We build automated cells for aluminium die-casting foundries. Each cell needs a machine that takes the casting out of the die and lays it, turned over, in a trim press.
We are asking for the design of a six-axis industrial robot arm for this work.

1. We will take 400 arms a year.
2. Payload is 12 kg with the gripper. Its centre of mass may lie 120 mm in front of the tool face and 80 mm off the centre line.
3. Reach is 1.65 m, from the vertical turning axis to the wrist centre.
4. The arm must point in every direction, with no blind sector. The wrist bends ±100° and the tool turns ±350°.
5. The three large axes run at 160°/s or more, and the three wrist axes at 330°/s or more, also together.
6. The arm weighs at most 300 kg. Its base, with sockets, fits a 600 x 800 mm pedestal top.
7. Our steel pedestals have three M16 threads, evenly spaced on a 490 mm circle. Two have 35 mm H8 seats, 12 mm deep, for locating sleeves.
8. The tool face follows ISO 9409-1-40-4-M6.
9. Our cabinet holds the drives (400 V) and the stop circuit. It connects by a size 16B power plug and an M23 signal plug. The arm also carries switched air at 6 bar for the gripper.
10. Protection is IP67, at up to 45 °C ambient, under release agent, wash water and metal splashes.
11. When power fails, every axis holds its load. A person at the arm can release one axis at a time. The three large axes have mechanical end stops.
12. Any motor can be changed with the arm on its pedestal.
13. The maker is a machine builder with its own turning, milling, grinding, gear cutting, welding and assembly. It buys in castings, forgings, mouldings, pressings, sheet work, heat treatment, coatings, electronics, cables and catalogue drive parts.

---

**What the load asks of each axis**

The load's centre lies √(205² + 80²) = 220 mm from the wrist centre, if the tool face stands 85 mm ahead of it. That gives 12 × 9.81 × 0.22 = 26 N m on the bend axis, about 27 with the wrist's own weight, and 9.4 N m on the tool axis.

I estimate 53 kg for the lower arm, 29 for the arm housing, 19 for the forearm and 4 for the tilting head. Stretched out level, these and the load put about 265 N m on the elbow and 890 N m on the shoulder.

| Axis | Ratio | Motor, rated | Needed | Given | Motor speed at the brief's rate |
|---|---|---|---|---|---|
| 1 | 129.7 | 6.4 N m | acceleration only | 660 N m | 3,460 of 4,500 rpm |
| 2 | 121 | 9.5 | 890 | 970 | 3,230 of 4,000 |
| 3 | 114.8 | 3.2 | 265 | 290 | 3,060 of 4,500 |
| 4 | 60 | 1.27 | 27 | 60 | 3,300 of 6,000 |
| 5 | 50.5 | 1.27 | 32 | 35 | 3,020 of 6,000 |
| 6 | 51.1 | 1.27 | 9.4 | 12 | 4,970 of 6,000 |

On axes 5 and 6 the gears set the limit, not the motors. The bend drive also bears the reaction of the tool drive, 9.4 × 12 / 17 = 6.6 N m. With the load's offset lying along the bend axis, that comes on top of 12 × 9.81 × 0.205 + 1 = 25 N m. The sum is 32, or 6% more than the 30 N m that bevel teeth 12 mm wide could carry continuously. They are therefore 15 mm wide. What they carry grows with the width and with the square of the mean cone distance: 30 × 15 / 12 × (43.9 / 45.4)² = 35 N m. The spur gears before them need only 10 mm, as 35 N m puts about 70 MPa of bending on their teeth, against about 100 on the bevel teeth. The last two speeds in the table include the turns that axes 4 and 5 add to these motors.

**Reach without a linkage**

1. The shoulder stands 150 mm ahead of the turning axis, the lower arm is 700 mm long, and the forearm runs 115 mm above the elbow for 795 mm. Reach is 150 + 700 + √(115² + 795²) = 1,653 mm.
2. A parallel rod could move motor 3 and its reducer, 9.6 kg, down to the shoulder. That saves 9.6 × 9.81 × 0.7 = 66 N m, or 7%. It adds two pivots to seal and limits how far the forearm folds back, so the motor stays at the elbow. A balancer is left out too, since by estimate motor 2 carries 890 of its 970 N m.
3. The lower arm is one hollow casting on one side of the joints, in ductile iron with 8 mm walls. Near the shoulder its section is 156 x 94 mm. Even the full 2,900 N m peak gives only 2,900,000 / 131,000 = 22 MPa there, so stiffness decides. Under static load it bends about 0.2 mm at the tool. Aluminium of the same size would give about 0.5 mm.
4. Base and turret are cast iron, as no motor has to lift them. Beyond the elbow, housings and covers are aluminium, except the housing of the tilting head.

**A full turn with the cables inside**

5. Axis 1 has a hollow reducer, lined by a steel tube of 52 mm bore. Meshed straight with the centre wheel, motor 1 would stand 77 mm out. Its 100 mm flange would then reach within 27 mm of the axis and cover the tube's seal, which needs 40 mm. An idler moves it out to 145 mm.
6. The harness twists ±180° over 505 mm of free length, or 356°/m. At the elbow it twists about ±128° over 465 mm, or 274°/m.
7. A fixed stop pin would leave a blind sector as wide as pin and lug. The pin therefore hangs on a pivot and swings 25° each way, which stops the turret at ±183°. Polyurethane dampers stop axis 2 at −97° and +157°, and axis 3 at −183° and +78°.
8. The load and links put 1,060 N m of static tilt on the main bearings of reducer 1, which allow 2,450. I estimate 3,100 N m at the peak of axis 2, or 4,000 with the arm upright, as it then also pushes the shoulder sideways, against twice the running limit for a moment. On the pedestal that is about 4,300 / 0.3675 = 11.7 kN on the worst single bolt.

**Keeping electrics away from the die**

9. Motors 5 and 6 could sit at the wrist, but then their cables would cross axis 4 beside the hot die. I put motors 4 to 6 in the arm housing, close to the elbow axis, where they add little to its load. No motor cable passes the elbow housing.
10. Belts drive two concentric shafts through the forearm. The inner one, 10 mm thick, can reach 6,000 × 28 / 90 = 1,870 rpm, at the limit of motor 6. With one bearing at each end, 749 mm apart, its critical speed would be about 2,150 rpm, only 15% higher. Needle bearings in pairs shorten the free span to 677 mm, which gives 2,630 rpm even if they only support it simply.
11. At the wrist, spur gears (26 to 70 teeth) and bevel gears (12 to 50) drive each cheek. One side tilts the head. The other turns a cross shaft, and a last bevel pair (12 to 17) turns the tool. In that last pair, 12 N m puts about 670 N on a tooth, or 130 MPa in bending.
12. The forearm turns on two taper roller bearings. A ground shim sets their preload.

**Wet outside, dry where it matters**

13. Making every casting watertight would need many more joints, and condensation would stay inside. Only gear cases, motors, connection box and upper arm are sealed. Base, turret, motor 2's cover and lower arm drain, and their wires run in sleeves, conduit or a sheathed cable. A grommet and a gland, in which the main harness is potted, part wet rooms from dry.
14. The connection box sits between the two rear feet. The base with sockets measures about 515 x 698 mm.
15. Air and the valve signal run in an outer conduit to a valve box on the arm housing. The signal has a third plug, an M12, beside the two for power and signals. From the valve box, a hose loops round the forearm to a coupling at its neck. That loop limits axis 4 to ±200°.

**Making it, 400 a year**

- Fourteen housings and covers are sand castings, milled on their joints and bearing seats. This volume does not repay die-casting tools, and cores give the hollow shapes.
- Gears are case-hardening steel 16MnCr5. Spur gears are hobbed and bevel gaps milled before hardening; bores and bearing seats are ground after it. Flanks are not ground, so each mesh has 0.05 to 0.2 mm of play.
- Shafts, trunnions, cable tubes and the two wrist covers are turned, except the inner drive shaft, which is cut from hardened shafting. Flat plates are laser cut, and gaskets are die cut from nitrile sheet.
- Motors, reducers, the planetary gearbox, bearings, seals, belts and connectors are bought.

**Assembly and service**

1. Fit idler, reducer 1 and cable tube in the turret, then the base and motor 1.
2. Screw reducer 2 to the lower arm, slide both into the turret, and add motor 2.
3. Build the arm housing with reducer 3 and motor 3, and mount it on the lower arm.
4. Insert the forearm, then motor plate with motor 4, shim, roll wheel and locknut.
5. Add drive shafts and gear lid, then motors 5 and 6 through the side opening, then pulleys and belts.
6. Shim and close the wrist on the bench, and screw it on.
7. Draw in and pot the harness, close the covers, fill with oil and calibrate.

**Check against the brief**

- Volume: the processes suit 400 a year; not costed.
- Payload: static torque met on axes 4 (60 N m against 27) and 6 (12 against 9.4). Axes 2, 3 and 5 have under a tenth to spare on estimates, so theirs isn't shown; it needs weighed parts, proven tooth strength and motor ratings at 45 °C. Gear life to be tested.
- Reach: met, 1,653 mm.
- Travel: met, ±180° at the base, ±120° bend, ±400° tool.
- Speed: met, also with the wrist axes together.
- Mass: 272 kg by estimate against 300; not shown until it is weighed. Footprint: met, if the bolt circle lies at least 14 mm ahead of the pedestal top's middle, as the sockets reach 414 mm behind the turning axis; to be confirmed with the buyer.
- Pedestal: met. At 35.05 mm over their whole length, the guide sleeves would be 0.01 to 0.05 mm tight in the pedestal too. Only their upper halves, which are pressed into the base, have that width. The lower halves measure 34.97 mm, which leaves 0.03 to 0.07 mm of play.
- Tool face: met, four M6 on 40 mm and a 25 mm bore. Air: led to the forearm's neck; hose and valve still need a rating for 6 bar at 45 °C. Plugs: 16B and M23 met. The M12 is one too many: its two valve wires must move to the M23, where 6 of 12 pins are free, unless the buyer agrees to it.
- IP67 and 45 °C: to be tested. IP67 covers the sealed rooms only; whether that is enough, the buyer must say. Release agent, wash water and metal splashes: not shown; seals, conduits and the PVC cable cover have to be chosen for them.
- Power failure: holding met, release missed. The tightest static case is axis 5, where the brake gives 1.3 × 50.5 = 66 N m against 32. Six buttons release the brakes one by one, but only if the cabinet keeps up its 24 V when the mains fail. Someone pinned by the arm can't depend on that, so a 24 V back-up battery must feed the buttons; its capacity and a dry place for it have to be worked out. Freed by hand, axis 4 or 5 also turns the axes after it, through the wrist's gears; I have to ask if that still counts as one axis at a time.
- End stops: fitted, but axis 1 has no damper. Stretched out at 180°/s, the arm brings about ½ × 130 kg m² × 3.14² = 640 J to a steel pin, which would bend. It needs a damper, and those of axes 2 and 3 a sum of their own; impact to be tested.
- Motor change: met for motors 1, 2, 3, 5 and 6, with the arm propped. Motor 4's screws lie deep in the housing; to be tried.

The 24 V back-up battery is not in the model yet.

Weak spots that stay open:

- Gear play is 7.6, 7.4 and 13 arcmin on axes 4, 5 and 6, before the gearbox's own. Whether the trim press takes that is a question for the buyer.
- With axes 4 to 6 all at their top speeds, motor 6 would need 6,870 rpm. The controller must hold them back.
- The tilt bearings' press fit in the aluminium wrist is gone at about 64 °C. The wrist's heat has to be worked out, and the outer rings bonded in with retaining compound if it gets there, as the thin wall named next leaves no room for a steel liner.
- The bore of each bevel pinion ends only 2 mm from the seat of a tilt bearing; the stress in that wall is still to be calculated.
- Twist life of the harness is unproven, and the outer conduits bend tightly at the ends of travel. They need longer loops, and the harness a twist test.
- Small voids may remain in the turret's cheek and the forearm, so the first castings should be sectioned.

design.py (build123d, millimetres) builds the pieces and their assembly, and ends with product, the parts list, where each made piece names the folder of its shop programs. Its other words: bodies: what moves as one, the first standing still; joins: how the copies of a body hold; joints: a tree, each at 0 in the pose drawn; holds_by: the pair that keeps a setting, or hand, or load; stops: copies that meet at the end of a range; couples: gears, screws, belts and cables; followers: pushed along until they touch; order: each copy with the way it comes from, and how far; show: about six seconds of the product at work; stands: false if it is held, hung or bolted down; mounted: what a wall, door or bench holds; pushed: stays until it is moved on; yearly: how many are made in a year; spec: the ratings, loads, sizes and flows of such a product; drives: what moves each axis; tools: tool points with their payload; harnesses: wires and cables with their ends, holds and runs, cut to length. Part 1 of 5:

FILE: design.py
"""Six-axis foundry robot: 12 kg at 1.65 m.

Each moving casting is drawn in the frame of its link: x forward, y to the left, z up, with the origin on the link's own axis.
"""
import math
from collections import namedtuple
from functools import cache

from build123d import *


X, Y, Z = Vector(1, 0, 0), Vector(0, 1, 0), Vector(0, 0, 1)

# Screws: spots lie on the joint face, way points to the heads, grip is what lies between head and joint face.
Bolting = namedtuple("Bolting", "spots way size length grip")
# Machined features: way points out of the cut, toward the tool. lead is the length of the cone by which an O-ring enters a seat.
Seat = namedtuple("Seat", "floor way d height cored fit lead", defaults=(0, False, 0))
Pocket = namedtuple("Pocket", "floor way length width radius height turn", defaults=(0,))
Holes = namedtuple("Holes", "spots way d depth kind thread countersink", defaults=("drill", 0, 0))
# Turned steps from z = start upward, as (diameter, z at the step's end). lead names the step on which a lip seal runs, and the diameter at which its cone begins.
Steps = namedtuple("Steps", "start outside inside lead", defaults=((), (None, 0)))
Flat = namedtuple("Flat", "level start end")
Spur = namedtuple("Spur", "module teeth start end backlash")
Bevel = namedtuple("Bevel", "module teeth mate width shift backlash")
Taper = namedtuple("Taper", "bore outside width cone cup corner roller rollers angle lean apex reach")
Motor = namedtuple("Motor", "square length pilot circle screw shaft shaft_length")
Reducer = namedtuple("Reducer", "length carrier body flange case_from flange_from flange_to bore")
Damper = namedtuple("Damper", "inner outer y width thick")  # radii from the axis; y of its middle
Circlip = namedtuple("Circlip", "shaft groove width thick")
Groove = namedtuple("Groove", "d start width")


def ring(centre, way, circle, angles):
    """Points on a bolt circle."""
    plane = facing(centre, way)
    return [plane.from_local_coords(Vector(circle / 2, 0).rotate(Axis.Z, a)) for a in angles]


def facing(at, way):
    return Plane(at, x_dir=Y if abs(Vector(way).normalized().X) > 0.99 else X - Vector(way).normalized() * Vector(way).normalized().X, z_dir=way)


def evenly(count, first=0):
    return [first + 360 * k / count for k in range(count)]


def in_threes(*offsets):
    """Angles of screws that stand in three groups, one in each post of a reducer's carrier."""
    return [post + offset for post in evenly(3, 90) for offset in offsets]


# ---- Standards
PITCH = {3: 0.5, 4: 0.7, 5: 0.8, 6: 1, 8: 1.25, 10: 1.5, 12: 1.75, 14: 1.5, 16: 1.5, 20: 1.5, 32: 1.5}  # fine from M14, for sockets and the gland
TAP_DRILL = {3: 2.5, 4: 3.3, 5: 4.2, 6: 5, 8: 6.8, 10: 8.5, 12: 10.2, 14: 12.5, 16: 14.5, 20: 18.5, 32: 30.5}
CLEARANCE = {3: 3.4, 4: 4.5, 5: 5.5, 6: 6.6, 8: 9, 10: 11, 12: 13.5}
HEAD = {3: 5.5, 4: 7, 5: 8.5, 6: 10, 8: 13, 10: 16, 12: 18, 16: 24}  # ISO 4762
SOCKET = {3: 2.5, 4: 3, 5: 4, 6: 5, 8: 6, 10: 8, 12: 10, 16: 14}
LEAD_IN, SEAL_LEAD, DRAFT = 0.5, 20, 2  # the lead for a seal's lip or an O-ring is in degrees, to DIN 3760 and ISO 3601-2
SPOT_FACE = 1.5  # depth of a screw head's seat in a cast skin
EDGE_BREAK = 0.35  # on the outer edges of the milled joint faces of base, turret, lower arm and arm housing; cut, but not drawn
SLIP, WIDE_SLIP = 0.03, 0.08  # play of a spigot, and of one over 100 across
LIGHT, SNUG, TIGHT = 0.01, 0.02, 0.03  # interference of a k5 seat; of a bearing in its bore; of a large one in aluminium, or of a hub
FIRM = 0.07  # interference of a plastic bush, and of a bearing cup that stays tight in aluminium up to 95 C
# Play of each mesh, half of it off each gear. It takes up what a wheel grows and warps in the quench, and the play of the spigots; bevel gears are shimmed to it.
BACKLASH = {"axis 1": 0.2, "axis 3": 0.15, "axis 4": 0.12, "wrist": 0.08, "flange": 0.05}
# In the calibration pose a gauge pin passes two reamed holes on each of axes 1 to 3, and two marks meet on each of axes 4 to 6
GAUGE_PIN, MARK_D, MARK_DEPTH = 8, 3, 0.5
GASKET, GASKET_GAP = 1.5, 1.2

# ---- Axes
SHOULDER_AHEAD, SHOULDER_HEIGHT = 150, 445
LOWER_ARM, ELBOW_RISE, FOREARM, FLANGE_REACH = 700, 115, 795, 85
POSE = {1: 138, 2: 38.5, 3: 10, 4: 50, 5: -22.5, 6: 10.6}  # degrees from the calibration pose
# The controller's limits. The tool line outside the forearm sets those of axis 4.
TRAVEL = {1: (-180, 180), 2: (-95, 155), 3: (-180, 75), 4: (-200, 200), 5: (-120, 120), 6: (-400, 400)}
OVERRUN = {1: 3, 2: 2, 3: 3}  # from there to the mechanical stops
ANCHOR_LENGTH, ANCHOR_DEPTH = 70, 33  # the foundation bolts go this far into the steel pedestal of the cell: 21 mm of thread under a guide sleeve
BASE = Pos(0, 0, ANCHOR_DEPTH)  # heights count from the base's underside
TURRET = BASE * Rot(0, 0, POSE[1] - 90)  # the base's front is -y
ARM = TURRET * Pos(SHOULDER_AHEAD, 0, SHOULDER_HEIGHT) * Rot(0, POSE[2], 0)
HOUSE = ARM * Pos(0, 0, LOWER_ARM) * Rot(0, POSE[3], 0)
TUBE = HOUSE * Pos(0, 0, ELBOW_RISE) * Rot(POSE[4], 0, 0)
WRIST = TUBE * Pos(FOREARM, 0, 0)
TILT = WRIST * Rot(0, POSE[5], 0)
FLANGE = TILT * Rot(POSE[6], 0, 0)


def shoulder(y):
    return Vector(SHOULDER_AHEAD, y, SHOULDER_HEIGHT)


def elbow(y):
    return Vector(0, y, LOWER_ARM)


def roll(x):
    return Vector(x, 0, ELBOW_RISE)


def damper_screws(damper, axis, out, side):
    """The two screws of a damper on one flank of an ear, which points out from that axis."""
    return Bolting([axis + out * r + (side * EAR_HALF, damper.y, 0) for r in (damper.inner + 11, damper.outer - 11)], X * side, 6, 20, 8)


# ---- Motors and reducers
MOTOR_1 = Motor(100, 250, 95, 115, 6, 19, 40)  # flange F115 of IEC 60072, as on motor 3
MOTOR_2 = Motor(130, 216, 110, 145, 8, 22, 45)
MOTOR_3 = MOTOR_1._replace(length=163)
WRIST_MOTOR = Motor(60, 118, 50, 70, 5, 11, 47)
ROLL_MOTOR = WRIST_MOTOR._replace(shaft_length=30)
MOTORS = {1: MOTOR_1, 2: MOTOR_2, 3: MOTOR_3, 4: ROLL_MOTOR, 5: WRIST_MOTOR, 6: WRIST_MOTOR}
MOTOR_SOCKETS = {  # in the motor's coordinates: the middle of its terminal box, the way out, the way from there to the power socket; the resolver's lies opposite
    1: (Vector(-15, 0, -262), X, Y * 13), 2: (Vector(-77, 17, -158), -X, Y * 13), 3: (Vector(-60, -31, -90), -X, Z * 9),
    4: (Vector(42, 0, -96), X, Y * 9), 5: (Vector(0, 0, -126), -Z, X * 9), 6: (Vector(0, 0, -126), -Z, X * 9),
}
MOTOR_FLANGE, MOTOR_PILOT, SHAFT_FLAT = 12, 3, 1
# The input gear of reducer 2 comes loose with it. It slides onto the motor's keyed shaft by hand (H7/h6), and a screw clamps it against the shaft's end.
MOTOR_KEY, DRAW_SCREW = (6, 32, MOTOR_2.shaft, 24), Bolting([Z * MOTOR_2.shaft_length], Z, 8, 30, 14)
INPUT_PLAY = 0.02
PILOT_RING, PILOT_RING_ROOM = (64, 3), 2.3  # the O-ring under the pilots of motors 1 and 3, and the height of its room
REDUCER_1 = Reducer(73, 175, 204, 250, 10, 20, 45, 60)
REDUCER_2 = Reducer(80, 160, 182, 221, 18, 32, 54, 0)
REDUCER_3 = Reducer(56, 112, 132, 160, 12, 20, 34, 40)
INPUT_RISE = 5  # the hollow input's flange stands this far past the reducer
GEARBOX_D, GEARBOX_LENGTH, GEARBOX_PILOT, GEARBOX_SHAFT, GEARBOX_SHAFT_LENGTH = 60, 75, 40, 14, 36
RATIO_1, RATIO_2, RATIO_3, RATIO_4 = 36.75, 121, 31.57, 20

# ---- Base
BASE_SKIN = [(0, 0), (215, 0), (212, 104, 30), (168, 158, 10), (165, 172, 4), (0, 172)]
BASE_ROOM = [(0, -1), (184, -1), (184, 26), (203, 32, 4), (201, 99, 20), (160, 148), (159, 102, 10), (0, 102)]
BASE_WELL_D, BASE_WELL_FLOOR, BASE_SEAT, BASE_CEILING = 294, 124, 120, 102
FOOT_CIRCLE, FOOT_ANGLES = 490, evenly(3, -90)
FOOT_PAD = [(190, -60), (284, -54, 42), (284, 54, 42), (190, 60)]
FOOT_HEIGHT, FOOT_HOLE, SLEEVE_D, SLEEVE_DEPTH = 36, 18.5, 35, 12
GUSSET = [(185, 30), (256, 30), (254, 46, 6), (222, 134, 14), (185, 140)]
GUSSET_APART, GUSSET_THICK = 84, 13
GUIDE_SLEEVE = Steps(-2 * SLEEVE_DEPTH, [(SLEEVE_D - SLIP, LEAD_IN - SLEEVE_DEPTH), (SLEEVE_D + 0.05, 0)], [(FOOT_HOLE, 0)])  # pressed into the base, but slips into the pedestal
BASE_RIB = [(160, 125), (200, 112), (197, 138, 6), (160, 171)]
BASE_RIB_ANGLES, BASE_RIB_THICK = [-22.5 * k for k in range(9) if k not in (3, 4)], 11
LABEL_PAD, LABEL_FROM, LABEL_SPAN = [(205, 14), (216, 14), (214.2, 78), (205, 78)], -23, 24  # takes the rating plate
BOX_WIDTH, BOX_HEIGHT, BOX_MIDDLE, BOX_FACE, BOX_WALL, BOX_RIM = 290, 140, 82, 362, 8, 15
BOX_GROMMET, BOX_GROMMET_D = Vector(-29, 190, 75), 50  # in the wall that shuts the connection box off from the open base
BOX_ENTRIES = {"main": (Vector(8, 0, -2), 16.3), "air": (Vector(-13, 0, 5), 8), "user": (Vector(-14, 0, -6), 4)}  # place and diameter
POTTING, POTTING_LENGTH = 3, 24  # wall and length of the plugs that are cast round and between the wires, where the main harness enters a sealed room
OIL_DRAIN, OIL_DRAIN_D, OIL_OUTLET, ELBOW_OUTLET = Vector(0, -48, BASE_CEILING), 8, Vector(-215, 0, 60), Vector(-20, 0, 14)  # axis 1 drains through its carrier and a hose
BOTTOM_PLATE_D, BOTTOM_PLATE_THICK, BOTTOM_RECESS, DRAIN_D, DRAIN_AT = 398, 2, 8, 12, -60
FOOT_NOTCHES, FOOT_NOTCH_HEIGHT = (60, 120), 5  # what drains through the bottom plate leaves under the connection box
PANEL_FOOT = BOX_FACE + GASKET_GAP
PANEL_FACE, PANEL_WALL, PANEL_FLANGE = 387, 6, 8  # connector cover
GUARD = [(147, 100), (184, 100, 8), (186, 18, 10), (210, 4, 12), (246, 100, 40), (248, 200, 40), (230, 254, 14), (184, 254, 14), (170, 150, 10), (147, 150)]
GUARD_THICK = 6
GUARD_LUG = Vector(156, BOX_FACE, 124)
GUARD_SCREWS = Bolting([GUARD_LUG + Vector(4, 0, z) for z in (-13, 13)], Y, 6, 16, GUARD_THICK)
BOTTOM_SCREWS = Bolting(ring((0, 0, BOTTOM_RECESS), -Z, 382, evenly(8, 22.5)), -Z, 5, 10, BOTTOM_PLATE_THICK)
PANEL_SCREWS = Bolting([Vector(x, BOX_FACE, BOX_MIDDLE + z) for x in (-125, -42, 42, 125) for z in (-62.5, 62.5)], Y, 5, 18, PANEL_FLANGE + GASKET_GAP)
CARRIER_1_SCREWS = Bolting(ring((0, 0, BASE_SEAT), Z, 142, in_threes(-20, 0, 20)), -Z, 12, 35, 16)

# ---- What the connector cover carries
PANEL_BACK = PANEL_FACE - PANEL_WALL
POWER_AT, POWER_FLANGE, POWER_CUTOUT, POWER_HOLES = Vector(-70, PANEL_FACE, 107), (113, 43), (82, 35), (103, 32)  # bulkhead housing 16B, EN 175301-801
POWER_PINS = [Vector(9 * (column - 3.5), 0, 6.5 * (row - 1.5)) for column in range(8) for row in range(4)]
USER_AT, AIR_AT, SIGNAL_AT = [Vector(x, PANEL_FACE, 52) for x in (-104, -76, -44)]
SIGNAL_HOLE, USER_HOLE, AIR_HOLE = 20, 16, 14
RELEASE_AT, RELEASE_SIZE, RELEASE_NECK, RELEASE_HOLE = Vector(58, PANEL_FACE, 110), (136, 34, 16), Vector(7, PANEL_FACE, 110), 20
BUTTONS, BUTTON_WELL, BUTTON_D, BUTTON_HEIGHT = [X * 19 * (k - 2.5) for k in range(6)], (16, 6), 12, 3  # one for each brake, 3 mm down in its well
BOARD_SIZE, BOARD_THICK, BOARD_HOLES = (100, 84), 1.6, (90, 74)
BOARD_AT = Vector(70, 368, BOX_MIDDLE)
BOARD_SCREWS = Bolting([BOARD_AT + Vector(x * BOARD_HOLES[0] / 2, 0, z * BOARD_HOLES[1] / 2) for x in (-1, 1) for z in (-1, 1)], -Y, 3, 8, BOARD_THICK)
POWER_SCREWS = Bolting([POWER_AT + Vector(x * POWER_HOLES[0] / 2, 0, z * POWER_HOLES[1] / 2) for x in (-1, 1) for z in (-1, 1)], Y, 4, 10, 4)
RELEASE_SCREWS = Bolting([RELEASE_AT + Vector(x, 0, z) for x in (-63, 63) for z in (-12, 12)], Y, 4, 10, 4)
FITTING_DEPTH, POST_HEIGHT = 14, 45
EARTH_BAR_AT, EARTH_BAR, EARTH_PITCH, EARTH_WAYS = Vector(-69, 370, 76), (92, 9, 7), 6.5, 11
EARTH_SCREWS, BASE_EARTH_SCREW = Bolting([EARTH_BAR_AT + X * x for x in (-41, 41)], -Y, 4, 14, EARTH_BAR[2]), Bolting([Vector(-124, BOX_FACE, 66)], Y, 4, 8, 0)
BATTERY_AT = Vector(-2, 368, 60)
BATTERY_SCREWS = Bolting([BATTERY_AT + Z * z for z in (-21, 21)], -Y, 3, 8, 2)

# ---- Turret
DECK = 300
TURRET_SKIN = [(0, 150), (142, 150), (142, 178), (160, 178, 6), (208, 214, 14), (210, 292, 26), (150, DECK, 200), (0, DECK)]
TURRET_ROOM = [(131, 189), (157, 189), (198, 220), (200, 283, 17), (150, 291), (0, 291), (0, 239), (109, 239), (114, 234), (114, 210), (128, 199)]
GEAR_ROOM_1 = [(0, 149), (122, 149), (122, 162), (99, 162), (99, 196), (105, 199), (105, 223), (101, 227), (0, 227)]
CHEEK = [(-78, 280), (-76, 426, 24), (64, 541), (150, 445), (150, 280)]
CHEEK_FROM, CHEEK_TO = -78, -46
SADDLE = [(50, 270), (186, 270), (200, 300, 30), (258, 372), (150, 445), (50, 365)]
SADDLE_ROOM = [(61, 260), (178, 260), (186, 302, 20), (244, 372), (150, 430), (61, 365)]
BARREL_FACE, BARREL_END, BULKHEAD = -95, 45, -8
BARREL = [(0, BARREL_FACE), (131, BARREL_FACE), (134, -76, 30), (136, BARREL_END), (0, BARREL_END)]
BARREL_ROOM = [(0, -96), (109, -96), (109, -61), (88, -61), (88, -26, 4), (0, -26)]
BARREL_EARS, EAR_CIRCLE, EAR_D = evenly(4, 35), 280, 22
SWEEP_RELIEF = [(80, 350), (174, 148), (260, 148), (260, 350)]  # lets the lower arm reach +155 degrees
RELIEF_FROM = -108
# Two like halves, bedded on sealant, shut the deck's opening round the harnesses. Its raised rim keeps out what runs over the deck
DECK_RIM_AT, DECK_RIM, DECK_OPENING, DECK_COVER_THICK = Vector(-20, 33, DECK + 6), (112, 140, 14), (92, 116, 16), 2
DECK_GROMMETS, DECK_GROMMET_D, DECK_GROMMET_BORE = [DECK_RIM_AT + Y * y for y in (-38, 0, 38)], 28, 21
DECK_SCREWS = Bolting([DECK_RIM_AT + Vector(x, y) for x in (-22, 22) for y in (-64, 64)], Z, 5, 10, DECK_COVER_THICK)
CABLE_PORT = [(8, -215), (8, -132, 14), (84, -122, 14), (104, -200)]
CABLE_PORT_FLOOR = 252
REAR_STOP, FRONT_STOP = [(-20, 352, 6), (10, 328, 6), (46, 352, 6)], [(150, 238), (124, 296)]  # the backs of the lugs that the dampers of axis 2 meet
GAUGE_1, GAUGE_2, GAUGE_3 = Vector(-14, 156, DECK), 148, 118  # the gauge hole in the deck, and the radii of the others
EYE_WAY = X.rotate(Axis.Y, -160)  # the thread for a lifting eye, in the back of the barrel
EYE_BOSS, EYE_BOSS_D = shoulder(-17) + EYE_WAY * 139, 28
# The stop pin of axis 1 hangs on a pivot. The lug on the base swings it against a cheek of its slot, so that the turret makes a whole turn and no more.
STOP_ANGLE, STOP_PIVOT, STOP_SWING = -152, Vector(204, 0, 266), 25
STOP_SHANK, STOP_FOOT, STOP_PLAY, STOP_PAD_FOOT, STOP_PAD_D = 30, 44, 1, 206, 428
STOP_PIN = Steps(-109, [(STOP_FOOT, -82), (STOP_SHANK, 14)])
PIVOT_D, PIVOT_LENGTH, PIVOT_THREAD = 16, 50, (12, 18)  # shoulder screw ISO 7379
PIVOT_HEAD = STOP_PIVOT + X * (STOP_SHANK / 2 + STOP_PLAY)
STOP_LUG_TOP, STOP_LUG_FOOT, STOP_LUG_FROM, STOP_LUG_TO = 171, 112, 174, 215
BRACKET_PAD = [(-108, -150, 10), (-104, -184, 10), (-40, -205, 30), (2, -207, 6), (2, -168, 10)]
BRACKET = [(-110, -148, 8), (-123, -196, 8), (-50, -223, 30), (44, -208, 8), (40, -170, 8)]
TIE_SLOTS = [(434, -117), (434, -106), (396, -81)]  # circle and angle
BRACKET_LEVEL = 302
CASE_1_LEVEL = BASE_SEAT + REDUCER_1.flange_to
ROOF_TOP, TUBE_SEAL_TOP, DRAIN_NOTCH = 244, 240, 20  # notches of this width drain the rim over the seal, the base's foot and the shroud

# ---- Axis 1 gearing
CENTRE_1, IDLER, PINION_1 = [Spur(2, *gear, BACKLASH["axis 1"]) for gear in ((60, 0, 18), (34, 0, 21), (17, 38, 58))]
IDLER_X = -CENTRE_1.module * (CENTRE_1.teeth + IDLER.teeth) / 2
MOTOR_1_AT = Vector(IDLER_X - IDLER.module * (IDLER.teeth + PINION_1.teeth) / 2, 0, 255)
WHEEL_1_LEVEL = BASE_SEAT + REDUCER_1.length + INPUT_RISE
IDLER_AT = Vector(IDLER_X, 0, 197)
CENTRE_1_BLANK = Steps(0, [(124, 18)], [(70, 18)])
IDLER_BLANK = Steps(0, [(72, 21)], [(32 - SNUG, 9), (28, 12), (32 - SNUG, 21)])
PINION_1_BLANK = Steps(5, [(28.5, 38), (38, 58)], [(19 - TIGHT, 41), (10, 58)])
IDLER_PIN = Steps(-2.6, [(15, 21), (20 + TIGHT, 54)])
IDLER_CIRCLIP = Circlip(15, 14.3, 1.1, 1)  # DIN 471
# The seal track of a cable tube is hard chromed, and 2 mm under the press seat, so that it passes the carrier untouched.
TUBE_SEAL_1 = (58, 80, 8)
CABLE_TUBE_1 = Steps(-4, [(80, 0), (REDUCER_1.bore + TIGHT, 31), (TUBE_SEAL_1[0], 129)], [(52, 129)], (2, 54))
TUBE_BUSH = [(-2, -8), (-0.5, -8), (0, -7), (0, 0), (5, 0), (5, 5, 1), (-2, 5, 5)]  # from the edge of a tube's bore; the harness bends over it
CASE_1_SCREWS = Bolting(ring((0, 0, CASE_1_LEVEL), Z, 233, evenly(14, 90)), -Z, 10, 40, 25)
WHEEL_1_SCREWS = Bolting(ring((0, 0, WHEEL_1_LEVEL), Z, 88, evenly(6)), Z, 6, 20, 11)
MOTOR_1_SCREWS = Bolting(ring(MOTOR_1_AT, Z, MOTOR_1.circle, evenly(4, 45)), Z, 6, 22, MOTOR_FLANGE)
OIL_PLUG_1, ROOF_POST = Vector(0, 70, ROOF_TOP), Vector(-56, 22, ROOF_TOP)

# ---- Cover of motor 1
HOOD_SIZE, HOOD_RADIUS, HOOD_WALL = (122, 116), 22, 5
HOOD_FOOT, HOOD_TOP, LID_TOP, LID_FLANGE = 303, 560, 584, 10
HOOD_SCREWS = Bolting([Vector(MOTOR_1_AT.X + x, y, HOOD_FOOT) for x in (-28, 28) for y in (-67, 67)], Z, 6, 20, 10)
LID_SCREWS = Bolting([Vector(MOTOR_1_AT.X + x, y, HOOD_TOP) for x in (-32, 32) for y in (-49, 49)], Z, 5, 20, LID_FLANGE - SPOT_FACE)

# ---- Axis 2
HUB_2_SEAT = -112
CASE_2_LEVEL = HUB_2_SEAT + REDUCER_2.flange_to
SHROUD = [(0, BARREL_END), (133, BARREL_END), (129, 230, 28), (0, 230)]
SHROUD_ROOM = [(0, BARREL_END - 1), (127.5, BARREL_END - 1), (123.5, 224.5, 23), (0, 224.5)]
SHROUD_WINDOW = Vector(20, 150, 462)
SHROUD_EAR, SHROUD_SPOT_FACE_D = 14, 13
CASE_2_SCREWS = Bolting(ring(shoulder(CASE_2_LEVEL), Y, 202, evenly(16, 11.25)), Y, 10, 70, BULKHEAD - CASE_2_LEVEL)
CARRIER_2_SCREWS = Bolting(ring((0, HUB_2_SEAT, 0), Y, 128, in_threes(-25.5, -8.5, 8.5, 25.5)), Y, 10, 85, 69)
MOTOR_2_SCREWS = Bolting(ring(shoulder(BULKHEAD), Y, MOTOR_2.circle, evenly(4, 45)), Y, 8, 22, MOTOR_FLANGE)
SHROUD_SCREWS = Bolting(ring(shoulder(BARREL_END), Y, EAR_CIRCLE, BARREL_EARS), Y, 6, 25, SHROUD_EAR - SPOT_FACE)
OIL_PLUGS_2 = ring(shoulder(BULKHEAD), Y, 152, (90, 270))

# ---- Lower arm: rows of z, width, inner y, outer y, corner radius
BEAM = [(0, 128, -124, -206, 24), (70, 156, -120, -214, 24), (200, 164, -119, -218, 24), (400, 158, -119, -218, 24), (560, 148, -116, -212, 25), (700, 128, -112, -200, 28)]
BEAM_WALL = 8
HUB_FACE = -97
SHOULDER_HUB = [(0, HUB_FACE), (131, HUB_FACE), (130, -120, 8), (104, -135, 6), (98, -172, 10), (77, -179, 4), (70, -212, 10), (0, -216)]
SHOULDER_HUB_ROOM = [(0, -142), (92, -142, 6), (90, -165, 6), (69, -172, 6), (63, -204, 6), (0, -207)]
ELBOW_HUB = [(0, HUB_FACE), (90, HUB_FACE), (89, -130, 40), (70, -204, 10), (0, -204)]
ELBOW_RECESS_D, ELBOW_RECESS_FLOOR, HUB_3_SEAT = 112, -126, -106
# Each hub has an ear with a polyurethane damper on both flanks
SHOULDER_DAMPER, ELBOW_DAMPER, EAR_HALF = Damper(139, 183, -99, 36, 30), Damper(96, 140, -98, 28, 20), 15
DAMPER_SCREWS = [damper_screws(damper, axis, out, side) for damper, axis, out in ((SHOULDER_DAMPER, Y * 0, Z), (ELBOW_DAMPER, elbow(0), -Z)) for side in (1, -1)]
ARM_BOSSES, ARM_BOSS_D = [Vector(-17, -220, 169), Vector(0, -220, 139), Vector(-42, -215, 575), Vector(39, -215, 590)], 16
ARM_VENT = Vector(-17, -216, 472)
ARM_DRAIN = Holes([Vector(0, -150, -101.3)], -Z.rotate(Axis.X, -10), 8, 14, countersink=9.6)  # square to the hub's underside, at the lowest place of the hollow arm
ARM_POST = Vector(-26, -130, 560)  # inside the arm, in reach from the elbow recess
ARM_OVAL = (76, 36, 58)  # width, height and place of the core hole above the hub
CLAMP_LEVELS, CLAMP_PAD = (200, 410), -221
CLAMP_WIDTH, CLAMP_HEIGHT, CLAMP_LENGTH = 80, 40, 20
CONDUIT_X, HARNESS_X, CONDUIT_D, HARNESS_D = 18, -18, 26, 21
CABLE_SLOT = (24, 110, 300)  # width, length and middle, under the black cover
SLOT_RADIUS, SLOT_WALL = 10, 11  # a grommet lines the slot
STRAP_THICK, STRAP_BEND, STRAP_REACH, STRAP_WIDTH, STRAP_HOLE, STRAP_PLAY = 2, 2, 64, 16, 7.5, 0.3
CABLE_COVER = [(-28, 0), (-28, -3), (-18, -3), (-18, -37, 14), (18, -37, 14), (18, 0), (15.5, 0), (15.5, -34.5, 11.5), (-15.5, -34.5, 11.5), (-15.5, 0)]
CLAMP_SCREWS = Bolting([Vector(x, CLAMP_PAD, z) for z in CLAMP_LEVELS for x in (-55, 55)], -Y, 6, 12, STRAP_THICK)
CABLE_COVER_SCREWS = Bolting([Vector(-41, CLAMP_PAD, z) for z in (240, 370)], -Y, 4, 10, 3)
CARRIER_3_SCREWS = Bolting(ring(elbow(HUB_3_SEAT), Y, 88, in_threes(-21, 0, 21)), -Y, 8, 30, 18)

# ---- Arm housing: section across the forearm as y, z, corner radius
HOUSE_SECTION = [(-81, 34, 30), (147, 34, 30), (147, 188, 34), (92, 242, 34), (-48, 242, 34), (-81, 192, 34)]
HOUSE_REAR, HOUSE_FRONT, HOUSE_WALL, HOUSE_RIM = -86, 182, 7, 14
MOTOR_BOX = [(-70, 70), (-72, 30, 3), (-102, 28, 16), (-102, -62, 24), (-52, -102, 30), (62, -102, 30), (146, -62, 24), (146, 70)]
MOTOR_BOX_ROOM = [(-62, 80), (-66, 23, 6), (-95, 21, 10), (-95, -59, 18), (-50, -95, 24), (60, -95, 24), (139, -58, 18), (139, 80)]
MOTOR_BOX_FROM, MOTOR_BOX_TO = -62, 145
NOSE_FACE = 212
NOSE = [(0, 120), (78, 120), (93, 172, 30), (89, NOSE_FACE), (0, NOSE_FACE)]
NOSE_ROOM = [(54, 160), (72, 160), (80, 185, 8), (80, 204, 5), (54, 204, 5)]
ELBOW_BOSS_D, ELBOW_BOSS_FACE, GEAR_WALL = 180, -95, -17
LIFT_POCKET, LIFT_POCKET_D = Vector(28, -52, 186), 88
HOUSE_KNOB = Vector(-76, -57, -66)
ELBOW_FLUTES, ELBOW_FLUTE_D = ring(Y * ELBOW_BOSS_FACE, Y, 170, range(135, 226, 15)), 16
HOUSE_BOSS_D, SLOPE_BOSS, SLOPE_WAY = 16, Vector(108, -72, 212), Vector(0, -50, 33).normalized()
FLANK_PAD, FLANK_BOSSES = [(88, 133, 12), (88, 107, 12), (122, 104, 10), (142, 68, 12), (166, 82, 12), (138, 133, 12)], [Vector(x, -86, 120) for x in (101, 129)]
HOUSE_LUG_THICK, HOUSE_LUG_FACE, HOUSE_RIB = 18, -111, (116, 126, -104)  # the stop lugs of axis 3; radii and face of the rib between them
SIDE_OPENING = [(-52, -56, 14), (-34, -78, 14), (56, -78, 14), (138, -54, 4), (138, 160, 14), (-52, 160, 14)]  # motors 3 to 6 pass it
SIDE_BAR = (61, 73)  # across it
SIDE_FACE, SIDE_RIM, SIDE_COVER_TOP, SIDE_COVER_FLANGE = 150, 14, 196, 6  # the harness turns back inside the side cover
VALVE_AT, VALVE_SIZE = Vector(-22, 26, 245), (76, 58, 88)
VALVE_WAY = X.rotate(Axis.Z, 30)  # the line of its two glands
VALVE_INLET, VALVE_OUTLET, GLAND_DEPTH = Z * 62 - VALVE_WAY * 50, Z * 26 + VALVE_WAY * 50, 70
TOOL_POST = Vector(HOUSE_FRONT + 4, 100, 188)
CASE_3_LEVEL = HUB_3_SEAT + REDUCER_3.flange_to
PLATE_BACK, TUB_FLOOR, TUB_FRONT = -96, -62, -52
REAR_COVER_FOOT, REAR_COVER_FLANGE, REAR_COVER_TOP, REAR_COVER_WALL = PLATE_BACK - GASKET_GAP, 7, -146, 5
REAR_COVER_CROWN = [(-56, 60, 24), (116, 60, 24), (116, 170, 28), (72, 218, 28), (-32, 218, 28), (-56, 180, 28)]
REAR_COVER_GROOVE = Vector(REAR_COVER_TOP, -32, 107)
# The motor plate's screws stand on lugs inside the rim, clear of the gasket's seat: y, z and the angle toward the wall
PLATE_LUGS, PLATE_LUG = [(-61, 175, 180), (36, 222, 90), (126, 152, 0), (122, 56, -45), (62, 54, -90), (-58, 57, -135)], (26, 16)
PLATE_SCREWS = Bolting([Vector(HOUSE_REAR, y, z) for y, z, _ in PLATE_LUGS], -X, 5, 16, 4.5)
REAR_COVER_SPOTS = [(-75, 72), (-75, 126), (-75, 178), (-54, 222), (8, 236), (66, 236), (108, 218), (141, 168), (141, 116), (141, 66), (100, 40), (35, 40), (-30, 40)]
REAR_COVER_SCREWS = Bolting([Vector(PLATE_BACK, y, z) for y, z in REAR_COVER_SPOTS], -X, 5, 16, REAR_COVER_FLANGE + GASKET_GAP)
PLATE_DOWELS = [Vector(HOUSE_REAR, -74, 150), Vector(HOUSE_REAR, 140, 135)]
SIDE_COVER_SCREWS = Bolting([Vector(x, SIDE_FACE, z) for x, z in ((-60, -40), (-60, 45), (-60, 130), (-5, 168), (90, 168), (146, 130), (146, 45), (146, -40), (60, -84.5), (-15, -86))],
                            Y, 5, 16, SIDE_COVER_FLANGE - SPOT_FACE + GASKET_GAP)
CASE_3_SCREWS = Bolting(ring((0, CASE_3_LEVEL, 0), Y, 147, evenly(12, 15)), -Y, 6, 25, 14)
VALVE_SCREWS = Bolting([VALVE_AT + Y * y for y in (-37, 37)], Z, 6, 12, 4)
# Each link that the motor phases pass has an earth wire of its own, screwed to a spot that is masked from the paint
LINK_EARTH_SCREWS = {link: BASE_EARTH_SCREW._replace(spots=[spot], way=way) for link, spot, way in (
    ("turret", Vector(0, CHEEK_TO, 466), Y), ("lower arm", elbow(HUB_3_SEAT - CARRIER_3_SCREWS.grip) + (-33, 0, -19), -Y), ("arm housing", Vector(-48, GEAR_WALL, -8), Y))}

# ---- Axis 3 gearing
CENTRE_3, PINION_3 = Spur(1.5, 80, 0, 11, BACKLASH["axis 3"]), Spur(1.5, 22, 16, 29, BACKLASH["axis 3"])
MOTOR_3_AT = Vector(CENTRE_3.module * (CENTRE_3.teeth + PINION_3.teeth) / 2, GEAR_WALL, 0)
WHEEL_3_LEVEL = HUB_3_SEAT + REDUCER_3.length + INPUT_RISE
CENTRE_3_BLANK = Steps(0, [(123, 11)], [(48, 11)])
PINION_3_BLANK = Steps(5, [(28.5, 16), (36, 29)], [(19 - TIGHT, 29)])
TUBE_SEAL_3, TUBE_SEAL_3_DEPTH = (38, 52, 7), 13
CABLE_TUBE_3 = Steps(ELBOW_RECESS_FLOOR - HUB_3_SEAT, [(43, 0), (REDUCER_3.bore + TIGHT, 24), (TUBE_SEAL_3[0], 87)], [(32, 87)], (2, 35))
# The sleeve carries the cable gland right across the housing, which lengthens the stretch on which the wires twist.
CABLE_SLEEVE, SLEEVE_FLAT = Steps(-5, [(TUBE_SEAL_3[1] - WIDE_SLIP, 0), (76, 4), (40, 137)], [(39, -1), (30, 137)]), 26
GLAND_THREAD, GLAND_HEIGHT, ELBOW_ENTRY = (32, 12), 26, 13.5  # the gland's cap nut squeezes its seal onto the potted plug
ELBOW_GLAND = Y * (GEAR_WALL + CABLE_SLEEVE.inside[-1][1])
ELBOW_POTTING = ELBOW_GLAND + Y * (GLAND_HEIGHT + 2 - POTTING_LENGTH / 2)
SLEEVE_SCREWS = Bolting(ring(Y * GEAR_WALL, Y, 64, (70, 180, 290)), Y, 4, 10, 4)
WHEEL_3_SCREWS = Bolting(ring((0, WHEEL_3_LEVEL, 0), Y, 62, evenly(6)), Y, 5, 12, 5)
MOTOR_3_SCREWS = Bolting(ring(MOTOR_3_AT, Y, MOTOR_3.circle, evenly(4, 45)), Y, 6, 20, MOTOR_FLANGE)
VENT_PLUGS_3 = ring((0, GEAR_WALL, 0), Y, 104, (110, 230))  # their holes also serve the milling fixture
OIL_PLUGS_3 = {40: Vector(0, -41, -102), 54: Vector(40, -41, -102)}  # by depth; they drain with the forearm ahead, and fill with it swung back
SET_SCREW_AT = 11  # from the motor's face

# ---- Axis 4 and the belts
ROLL_WHEEL, ROLL_PINION = Spur(1.5, 72, 0, 14, BACKLASH["axis 4"]), Spur(1.5, 24, 12, 28, BACKLASH["axis 4"])
ROLL_CENTRES = ROLL_WHEEL.module * (ROLL_WHEEL.teeth + ROLL_PINION.teeth) / 2
BELT_PITCH, BELT_WIDTH, LARGE_PULLEY = 3, 12, 90
SMALL_PULLEY, BELT_TEETH, BELT_CENTRES = {5: 20, 6: 28}, {5: 123, 6: 126}, {5: 96.1, 6: 95.9}
PULLEY_HUB, PULLEY_HUB_D, PULLEY_WIDTH = 9, 21, BELT_WIDTH + 3
NEEDLE_LENGTH, THRUST_WASHER, END_FLOAT = 12, (10.1, 22, 1), 0.1
# Two needle bearings at each end hold the inner shaft straight against belt and mesh. The inner ones are pressed to their seats' floors, the outer ones by a shouldered mandrel
NEEDLE_ENDS, NEEDLE_PITCH = (-116, 633), 36
NEEDLES = (*NEEDLE_ENDS, NEEDLE_ENDS[0] + NEEDLE_PITCH, NEEDLE_ENDS[1] - NEEDLE_PITCH)
MOTOR_ANGLE = {4: 100, 5: -8, 6: 42}  # round the forearm's axis, from +y toward +z
PULLEY_FRONT = {5: -102, 6: -102 - PULLEY_WIDTH - THRUST_WASHER[2] - END_FLOAT}  # the front flanges
GEARBOX_AT = ring(roll(TUB_FRONT), X, 2 * ROLL_CENTRES, [MOTOR_ANGLE[4]])[0]
BELT_MOTOR_AT = {n: ring(roll(HOUSE_REAR), X, 2 * BELT_CENTRES[n], [MOTOR_ANGLE[n]])[0] for n in (5, 6)}
FRONT_CONE, REAR_CONE, ROLL_WHEEL_AT = 202, -61, -79  # back faces of the two taper roller bearings; the wheel
FRONT_TAPER = Taper(50, 90, 21.75, 20, 17, 1.5, 9.4, 20, 15.996, 14.12, -127.99, 143.474)  # 30210
REAR_TAPER = Taper(40, 68, 19, 19, 14.5, 1, 6.6, 22, 13.856, 12.358, -114.304, 126.157)  # 32008
# The locknut clamps wheel and rear cone hard against a shim. The shim alone sets the preload, 1.5 kN: it is gauged with a slip-fit cone and ground to measure.
ROLL_SEAT, ROLL_SHIM = REAR_TAPER.bore + LIGHT, (40, 50, 1)
# The front bearing has a grease room of its own between two seals: grease comes in behind the rollers, and a relief valve lets the old out ahead of them.
NOSE_SEAL, NOSE_SEAL_AT, NOSE_HUB = (48, 72, 8), 162, 158
NOSE_PORTS, NOSE_PORT_RADIUS, NOSE_PORT_D = [(174.5, -Z), (200.5, Y)], 95, 16
SPINDLE = Steps(-89, [(40, -78), (ROLL_SEAT, REAR_CONE + REAR_TAPER.cone + ROLL_SHIM[2]), (45, -24), (46, NOSE_HUB), (NOSE_SEAL[0], 178), (50 + SNUG, FRONT_CONE), (60, 214), (104 - WIDE_SLIP, 230)],
                [(32 - SNUG, -82), (25, 230)], (4, 46))
SPINDLE_THREAD = (40, 1.5, -89, -78)  # M40 x 1.5 for the KM8 locknut
ROLL_WHEEL_BLANK, ROLL_PULLER_CIRCLE = Steps(0, [(111, 14), (52, 18)], [(ROLL_SEAT - TIGHT, 18)]), 76
# The roll pinion's far end runs in a bearing of its own, whose bridge sits in a bore of the motor plate, in line with the gearbox.
BRIDGE_BEARING = (20, 32, 7)
ROLL_PINION_BLANK = Steps(4, [(28, 12), (39, 28), (23, 29), (BRIDGE_BEARING[0] + LIGHT, 36)], [(GEARBOX_SHAFT - TIGHT, 28), (GEARBOX_SHAFT + 0.5, 36)])
PINION_BRIDGE = Steps(0, [(68 - LIGHT, 15)], [(26, 7.5), (BRIDGE_BEARING[1] + LIGHT, 15)])
ROLL_SET_SCREW_AT = 8
OUTER_SHAFT = Steps(-117, [(20 + LIGHT, 634), (18 + TIGHT, 646)], [(14 - SNUG, NEEDLES[2] + NEEDLE_LENGTH), (13, NEEDLES[3]), (14 - SNUG, 646)])
INNER_SHAFT = Steps(-133, [(10, 664)])
OUTER_FLAT, INNER_FLAT = Flat(10 - SHAFT_FLAT, -118, -102), Flat(5 - SHAFT_FLAT, -134, -118)  # they drive the pulleys, whose bores have a flat too
SHAFT_BEARINGS, SHAFT_CIRCLIP, SHAFT_FLOAT = (SPINDLE.start, 615), Circlip(20, 19, 1.3, 1.2), 0.3  # DIN 471
SHAFT_GROOVES = (SHAFT_BEARINGS[0] - SHAFT_FLOAT - SHAFT_CIRCLIP.width, SHAFT_BEARINGS[1] + 7)  # a circlip outside each bearing locates the outer shaft
GEAR_LID_THICK, GEAR_LID_RADII, GEAR_LID_BLEND = 4, (63.5, 39), 8  # lid and seals keep the grease from belts and motors
LID_SEAL, HUB_SEAL, PLATE_HUB_FACE = (20, 28, 4), (45, 62, 7), -29
GEAR_LID_SCREWS = Bolting([Vector(PLATE_BACK, y, z) for y, z in ((-48.5, 66.5), (40, 59.5), (-52.5, 159), (23.5, 211.5))], -X, 4, 10, GEAR_LID_THICK)
GREASE_NIPPLE = Vector(PLATE_BACK - GEAR_LID_THICK, -45, 141)
GREASE_RELIEF = Vector(GREASE_NIPPLE.X, 0, 63)  # below the pulleys: a valve lets air and old grease out of the gear case as it is greased
BRIDGE_AT = Vector(PLATE_BACK, GEARBOX_AT.Y, GEARBOX_AT.Z)
BRIDGE_SCREWS = Bolting(ring(BRIDGE_AT, X, 50, evenly(2, MOTOR_ANGLE[4] + 90)), -X, 4, 10, GEAR_LID_THICK)
GEARBOX_SCREWS = Bolting(ring(GEARBOX_AT, X, 52, evenly(4, 45)), -X, 5, 14, 5)
MOTOR_4_SCREWS = Bolting(ring(GEARBOX_AT + X * GEARBOX_LENGTH, X, WRIST_MOTOR.circle, evenly(4, 45)), -X, 5, 16, 8)
BELT_MOTOR_SCREWS = Bolting([p for n in (5, 6) for p in ring(BELT_MOTOR_AT[n], X, WRIST_MOTOR.circle, evenly(4, 45 + MOTOR_ANGLE[n]))], -X, 5, 20, 10)

# ---- Forearm, drawn about axis 4
FOREARM_REAR, WRIST_JOINT = 214, 632
FOREARM_ROWS = [(88, FOREARM_REAR), (85, 245), (73, 300), (62, 350), (54, 400), (45, 480), (42, 550), (42, 620)]  # radius, x
FOREARM_ROOM_ROWS = [(76, 255), (66, 300), (55, 350), (47, 400), (38, 480), (35, 550), (35, 608)]  # the rear wall keeps the holes of the spindle screws blind
WRIST_FLANGE, WRIST_FLANGE_THICK = (186, 104, 28), 15
FLARE = [(556, 76, 72, 34), (590, 104, 87, 36), (618, 138, 94, 34)]  # x, width, height, corner radius
SPINDLE_SCREWS = Bolting(ring((230, 0, 0), X, 86, evenly(8, 22.5)), -X, 8, 22, 7)
WRIST_SCREWS = Bolting([Vector(WRIST_JOINT, y, z) for y in (-76, 76) for z in (-37, 37)], -X, 8, 30, WRIST_FLANGE_THICK)
WRIST_DOWELS = [Vector(WRIST_JOINT, 0, 44), Vector(WRIST_JOINT, 10, -44)]
NECK_PAD = Vector(535, -34, -28)  # takes the coupling of the tool line
FOREARM_BOSS, FOREARM_BOSS_D = Vector(300, -71, 27), 14
COUPLING_INLET = Vector(-18, 0, 18)

# ---- Wrist, drawn about the wrist centre
WRIST_REAR = WRIST_JOINT - FOREARM
WRIST_ROWS = [(WRIST_REAR, *WRIST_FLANGE), (-142, 186, 105, 28), (-120, 179, 107, 29), (-98, 160, 110, 28), (-76, 145, 114, 24), (-55, 139, 117, 21), (-33, 136, 119, 18), (-12, 134, 121, 16)]
DRUM_D, DRUM_FACE, DRUM_BORE, DRUM_FLOOR = 128, 72, 106, 43
FORK_GAP, FORK_THROAT = 56, -68
WRIST_HOLLOW = (-119, -44)  # between the cheeks; an 8 mm wall parts it from the gear pocket
GEAR_POCKET_FLOOR = -127
WRIST_PLUG = Vector(-94, -88, 0)
WRIST_DRAIN = Vector(-145, 0, -55)
SPUR_PINION, SPUR_WHEEL = Spur(1, 26, 0, 12, BACKLASH["wrist"]), Spur(1, 70, 6, 16, BACKLASH["wrist"])
SIDE_SHAFT = SPUR_PINION.module * (SPUR_PINION.teeth + SPUR_WHEEL.teeth) / 2
BEND_PINION_AT, TURN_PINION_AT = 639, 652
INNER_SEAL = (10, 18, 4)  # in the bend pinion's bore, ahead of the outer shaft: it keeps the wrist's oil from between the two shafts
BEND_PINION_BLANK, TURN_PINION_BLANK = Steps(OUTER_SHAFT.outside[0][1] - BEND_PINION_AT, [(23, 0), (28, 12)], [(INNER_SEAL[1], 12)]), Steps(0, [(28, 12)], [(10 - SNUG, 12)])
SPUR_HUB = 34
SPUR_WHEEL_BLANK = Steps(0, [(20, 6), (72, 16), (20, SPUR_HUB)], [(12, SPUR_HUB)])
BEVEL_PINION, BEVEL_WHEEL = Bevel(2, 12, 50, 15, 0.3, BACKLASH["wrist"]), Bevel(2, 50, 12, 15, -0.3, BACKLASH["wrist"])
CROSS_PINION, FLANGE_GEAR, CROSS_FIRST_GAP = Bevel(2.5, 12, 17, 8.5, 0.15, BACKLASH["flange"]), Bevel(2.5, 17, 12, 8.5, -0.15, BACKLASH["flange"]), 7.5
PINION_BEARING, PINION_SHIM = 60, (15, 21, 0.5)
BEVEL_SHAFT = Steps(PINION_BEARING - PINION_SHIM[2], [(15, -GEAR_POCKET_FLOOR), (12 - SLIP, 160)])
BEVEL_HUB_D, BEVEL_HUB_FROM, BEVEL_HUB_TO, BEVEL_BACK, BEVEL_BORE = 34, 12, 30, 19, 19  # from the cones' apex
BEVEL_BOSS, BEVEL_PULLER_CIRCLE = (66, 24.5), 50  # diameter of the soft boss on a wheel's back, and its end, from the apex too
FLANGE_GEAR_HUB, FLANGE_GEAR_FRONT, FLANGE_GEAR_BORE, GEAR_BACK = 26, 12.4, 16, 25
# Shims to DIN 988 set the play of the bevel gears and of the tilt bearings. Each bevel pair is first run on a tester,
# and its shims are ground to the distances found there, before the wheel is shrunk on.
WHEEL_SHIM, GEAR_SHIM, TILT_SHIM = (19, 26, 0.5), (20, 26, 1), (50, 55, 0.5)
INNER_BEARINGS = GEAR_BACK + GEAR_SHIM[2]  # where the bearings behind the last bevel pair begin
PINION_SPACER = Steps(0, [(19, 49)], [(15.2, 49)])  # between the inner rings; the outer ones stop on the bore's floor and the retainer screws
TILT_WIDTH, TILT_D, TILT_BACK, TILT_NOSE_D, TILT_NOSE, END_CAP_D = 52, 84, -32, 51, 72, 47
# Trunnions and tool flange slide into their bearings, whose outer rings are pressed; shims and screws hold the inner rings.
BEND_TRUNNION = Steps(23.5, [(36 - SLIP, 26), (50 - LIGHT, DRUM_FLOOR + TILT_SHIM[2]), (55, 49), (26, 59.5), (BEVEL_BORE + TIGHT, 77.5)])
TURN_TRUNNION = Steps(23.5, BEND_TRUNNION.outside[:3], [(32 - LIGHT, 33), (28.5, 49)])
CROSS_SHAFT = Steps(GEAR_BACK, [(20 + LIGHT, 59), (BEVEL_BORE + TIGHT, 77.5), (15 + LIGHT, 95)])
CROSS_SPACER = Steps(33, [(24, 59.5)], [(20.2, 59.5)])
WHEEL_SPACER = Steps(SIDE_SHAFT + BEVEL_HUB_TO, [(22, 86)], [(15.2, 86)])
FLANGE_SPACER = Steps(INNER_BEARINGS + 12, [(25, 50)], [(20.2, 50)])  # faced to measure for the bearings' play; the end screw clamps both inner rings on it
TOOL_FLANGE = Steps(13, [(FLANGE_GEAR_BORE + TIGHT, GEAR_BACK + 0.2), (20 - LIGHT, 62), (25, 74), (50, FLANGE_REACH)], [(0, 79), (25, FLANGE_REACH)])  # ISO 9409-1-40-4-M6
TOOL_CIRCLE = 40

# Each wrist cover carries its O-ring in a groove of the spigot, to ISO 3601-2: 25% squeeze, 78% fill. The bore's lead is polished, with its edges blended
COVER_RING, COVER_GROOVE, COVER_LEAD = (102, 2), Groove(103, 66.6, 2.7), 2.5
COVER_SPIGOT = [(49, 74), (49, 65.5), (49.5, 65), (52.5, 65), (52.98, 65.5), (52.98, DRUM_FACE)]
BEND_COVER = [(0, 87), (18, 87), (22, 74), *COVER_SPIGOT, (64, DRUM_FACE), (64, 78, 2), (54, 78), (50, 80), (30, 82, 4), (25, 91, 4), (0, 91)]
TURN_COVER = [(0, 98), (14, 98), (14, 96), (16 + LIGHT, 96), (16 + LIGHT, 84), (20, 80), (20, 74), *COVER_SPIGOT, (64, DRUM_FACE), (64, 78, 2), (54, 78), (50, 81), (33, 84, 4), (31, 106, 5), (0, 106)]
DRUM_SCREWS = {side: Bolting(ring((0, side * DRUM_FACE, 0), Y, 119, evenly(6, 30)), Y * side, 4, 14, 6) for side in (1, -1)}
TRUNNION_SCREWS = {side: Bolting(ring((0, side * TILT_WIDTH / 2, 0), Y, 43, [middle + a for middle in (90, 270) for a in (-22, 0, 22)]), Y * side, 4, 30, 23) for side in (1, -1)}
RETAINER_SCREWS = Bolting([Vector(GEAR_POCKET_FLOOR, side * SIDE_SHAFT, z) for side in (1, -1) for z in (-20, 20)], -X, 4, 8, 0)
# Parallel keys to DIN 6885: width, length, shaft diameter, middle along the shaft. The hollow spindle takes a small one.
# Roll wheel, bevel wheels and flange gear are shrunk on: those fits alone carry 220, 140 and 80 N m, without play.
ROLL_KEY, SPUR_KEY, BEVEL_KEY, FLANGE_KEY = (6, 16, 40, -69.5), (4, 20, 12, 144), (6, 16, BEVEL_BORE, 68.5), (5, 10, FLANGE_GEAR_BORE, 19)


# ---- Features. Those that build or cut work on the part that is being built.
def outline(corners, plane=Plane.XY, grow=0):
    """A closed sketch through (u, v) or (u, v, corner radius)."""
    with BuildSketch() as sketch:
        with BuildLine():
            Polyline(*[c[:2] for c in corners], close=True)
        make_face()
        for u, v, radius in (c for c in corners if len(c) > 2):
            fillet(sketch.vertices().sort_by_distance((u, v, 0))[0], radius)
        if grow:
            offset(amount=grow)
    return plane * sketch.face()


def oblong(plane, length, width, radius):
    with BuildSketch() as sketch:
        if 2 * radius < width:
            RectangleRounded(length, width, radius)
        else:
            SlotOverall(length, width)
    return plane * sketch.face()


def across(y):
    return Plane.XZ.offset(-y)


def spin(profile, at=(0, 0, 0), way=Z, mode=Mode.ADD):
    """Revolves (radius, height) about a line."""
    side = facing(at, way).x_dir
    revolve(outline(profile, Plane(at, x_dir=side, z_dir=side.cross(way))), Axis(at, way), mode=mode)


def boss(spots, way, d, height, mode=Mode.ADD):
    with Locations(*[facing(p, way).location for p in (spots if isinstance(spots, list) else [spots])]):
        Cylinder(d / 2, height, align=(Align.CENTER, Align.CENTER, Align.MIN), mode=mode)


def pip(top, way, d):
    """A low cast boss, with draft and a rounded edge."""
    spin([(0, 0), (d / 2, 0, 2), (d / 2 + 1, 8), (0, 8)], top, -way)


def slab(face, way, height, edge=0, mode=Mode.ADD, draft=0):
    """Extrudes a sketch; edge rounds the far end, or both ends if it is a pair."""
    with BuildPart() as prism:
        extrude(-face if draft and face.normal_at().dot(way) < 0 else face, height, way, taper=draft)
        for end, radius in zip((0, -1), edge if isinstance(edge, tuple) else (0, edge)):
            if radius:
                fillet(prism.faces().sort_by(Axis((0, 0, 0), way))[end].edges(), radius)
    add(prism.part, mode=mode)


def block(at, way, length, width, radius, height, edge=0, mode=Mode.ADD, draft=0):
    slab(oblong(facing(at, way), length, width, radius), way, height, edge, mode, draft)


def blend(part, radius):
    """Rounds the seam that the last feature left on the part."""
    fillet(part.edges(Select.NEW), radius)


def cutters(cut):
    """The solids that one machined feature takes away."""
    if isinstance(cut, Pocket):
        plane = Plane(facing(cut.floor, cut.way).location * Rot(0, 0, cut.turn))
        return [Solid.extrude(oblong(plane, cut.length, cut.width, cut.radius), cut.way * cut.height)]
    r = cut.d / 2
    if isinstance(cut, Seat):
        run, flare = (cut.lead, cut.lead * math.tan(math.radians(SEAL_LEAD))) if cut.lead else (LEAD_IN, LEAD_IN)
        mouth = [(r, cut.height - run), (r + flare, cut.height)] if cut.fit else [(r, cut.height)]
        spots, half = [cut.floor], [(0, 0), (r, 0), *mouth, (0, cut.height)]
    else:
        core = [(r, -cut.thread), (TAP_DRILL[cut.d] / 2, -cut.thread), (TAP_DRILL[cut.d] / 2, -cut.depth)] if cut.kind == "tap" else [(r, -cut.depth)]
        mouth = [(cut.countersink / 2 + LEAD_IN, LEAD_IN), (r, r - cut.countersink / 2)] if cut.countersink else [(r, LEAD_IN)]
        spots, half = cut.spots, [(0, LEAD_IN), *mouth, *core, (0, -cut.depth)]
    tool = Solid.revolve(outline(half, Plane.XZ), 360, Axis.Z)
    return [facing(p, cut.way).location * tool for p in spots]


def machine(cuts):
    """Takes seats and pockets, then holes, out of the part."""
    for holes in (False, True):
        if solids := [solid for cut in cuts if isinstance(cut, Holes) == holes for solid in cutters(cut)]:
            add(solids, mode=Mode.SUBTRACT)


def threaded(spots, way, size, reach):
    """Tapped holes for screws that go in by reach."""
    thread = math.ceil(2 * (reach + 2 * PITCH[size])) / 2
    return Holes(spots, way, size, thread + math.ceil(4 * PITCH[size]) / 2, "tap", thread)


def tapped(screws, shift=(0, 0, 0)):
    return threaded([p + shift for p in screws.spots], screws.way, screws.size, screws.length - screws.grip)


def cleared(screws, shift=(0, 0, 0)):
    return Holes([p + shift + screws.way * screws.grip for p in screws.spots], screws.way, CLEARANCE[screws.size], screws.grip)


def sunk(screws, depth, shift=(0, 0, 0)):
    """Counterbores or spot faces under the heads."""
    return Holes([p + shift + screws.way * (screws.grip + depth) for p in screws.spots], screws.way, math.ceil(HEAD[screws.size] + 1), depth, "sink")


def ring_room(motor_at, way, cored):
    """The recess for the O-ring under a motor's pilot."""
    depth = MOTOR_PILOT + PILOT_RING_ROOM
    return Seat(motor_at - way * depth, way, PILOT_RING[0] + 2 * PILOT_RING[1], depth - 4, cored)


def mark(at, way):
    return Holes([Vector(at)], way, MARK_D, MARK_DEPTH, "mark")


def stop_face(axis, damper, side):
    """The plane on which a damper lands at one end of the travel, in the frame of the link that has the lug: x runs out from the axis, z into the lug."""
    angle = TRAVEL[axis][side > 0] + side * OVERRUN[axis]
    link, out = (Pos(shoulder(0)) * Rot(0, angle, 0), Z) if axis == 2 else (Rot(0, -angle, 0), -Z)
    return Plane(link * Plane(X * side * (EAR_HALF + damper.thick), x_dir=out, z_dir=X * side).location)


def on_face(plane, *corners):
    """Corners (along, into, corner radius) of a lug as corners (x, z, corner radius)."""
    return [(p.X, p.Z, *radius) for along, into, *radius in corners for p in [plane.from_local_coords((along, 0, into))]]


def within(screws, at, way):
    """The same screws, in the coordinates of a round piece that stands at that place."""
    plane = facing(at, way)
    return screws._replace(spots=[plane.to_local_coords(p) for p in screws.spots], way=Z * round(screws.way.dot(way)))
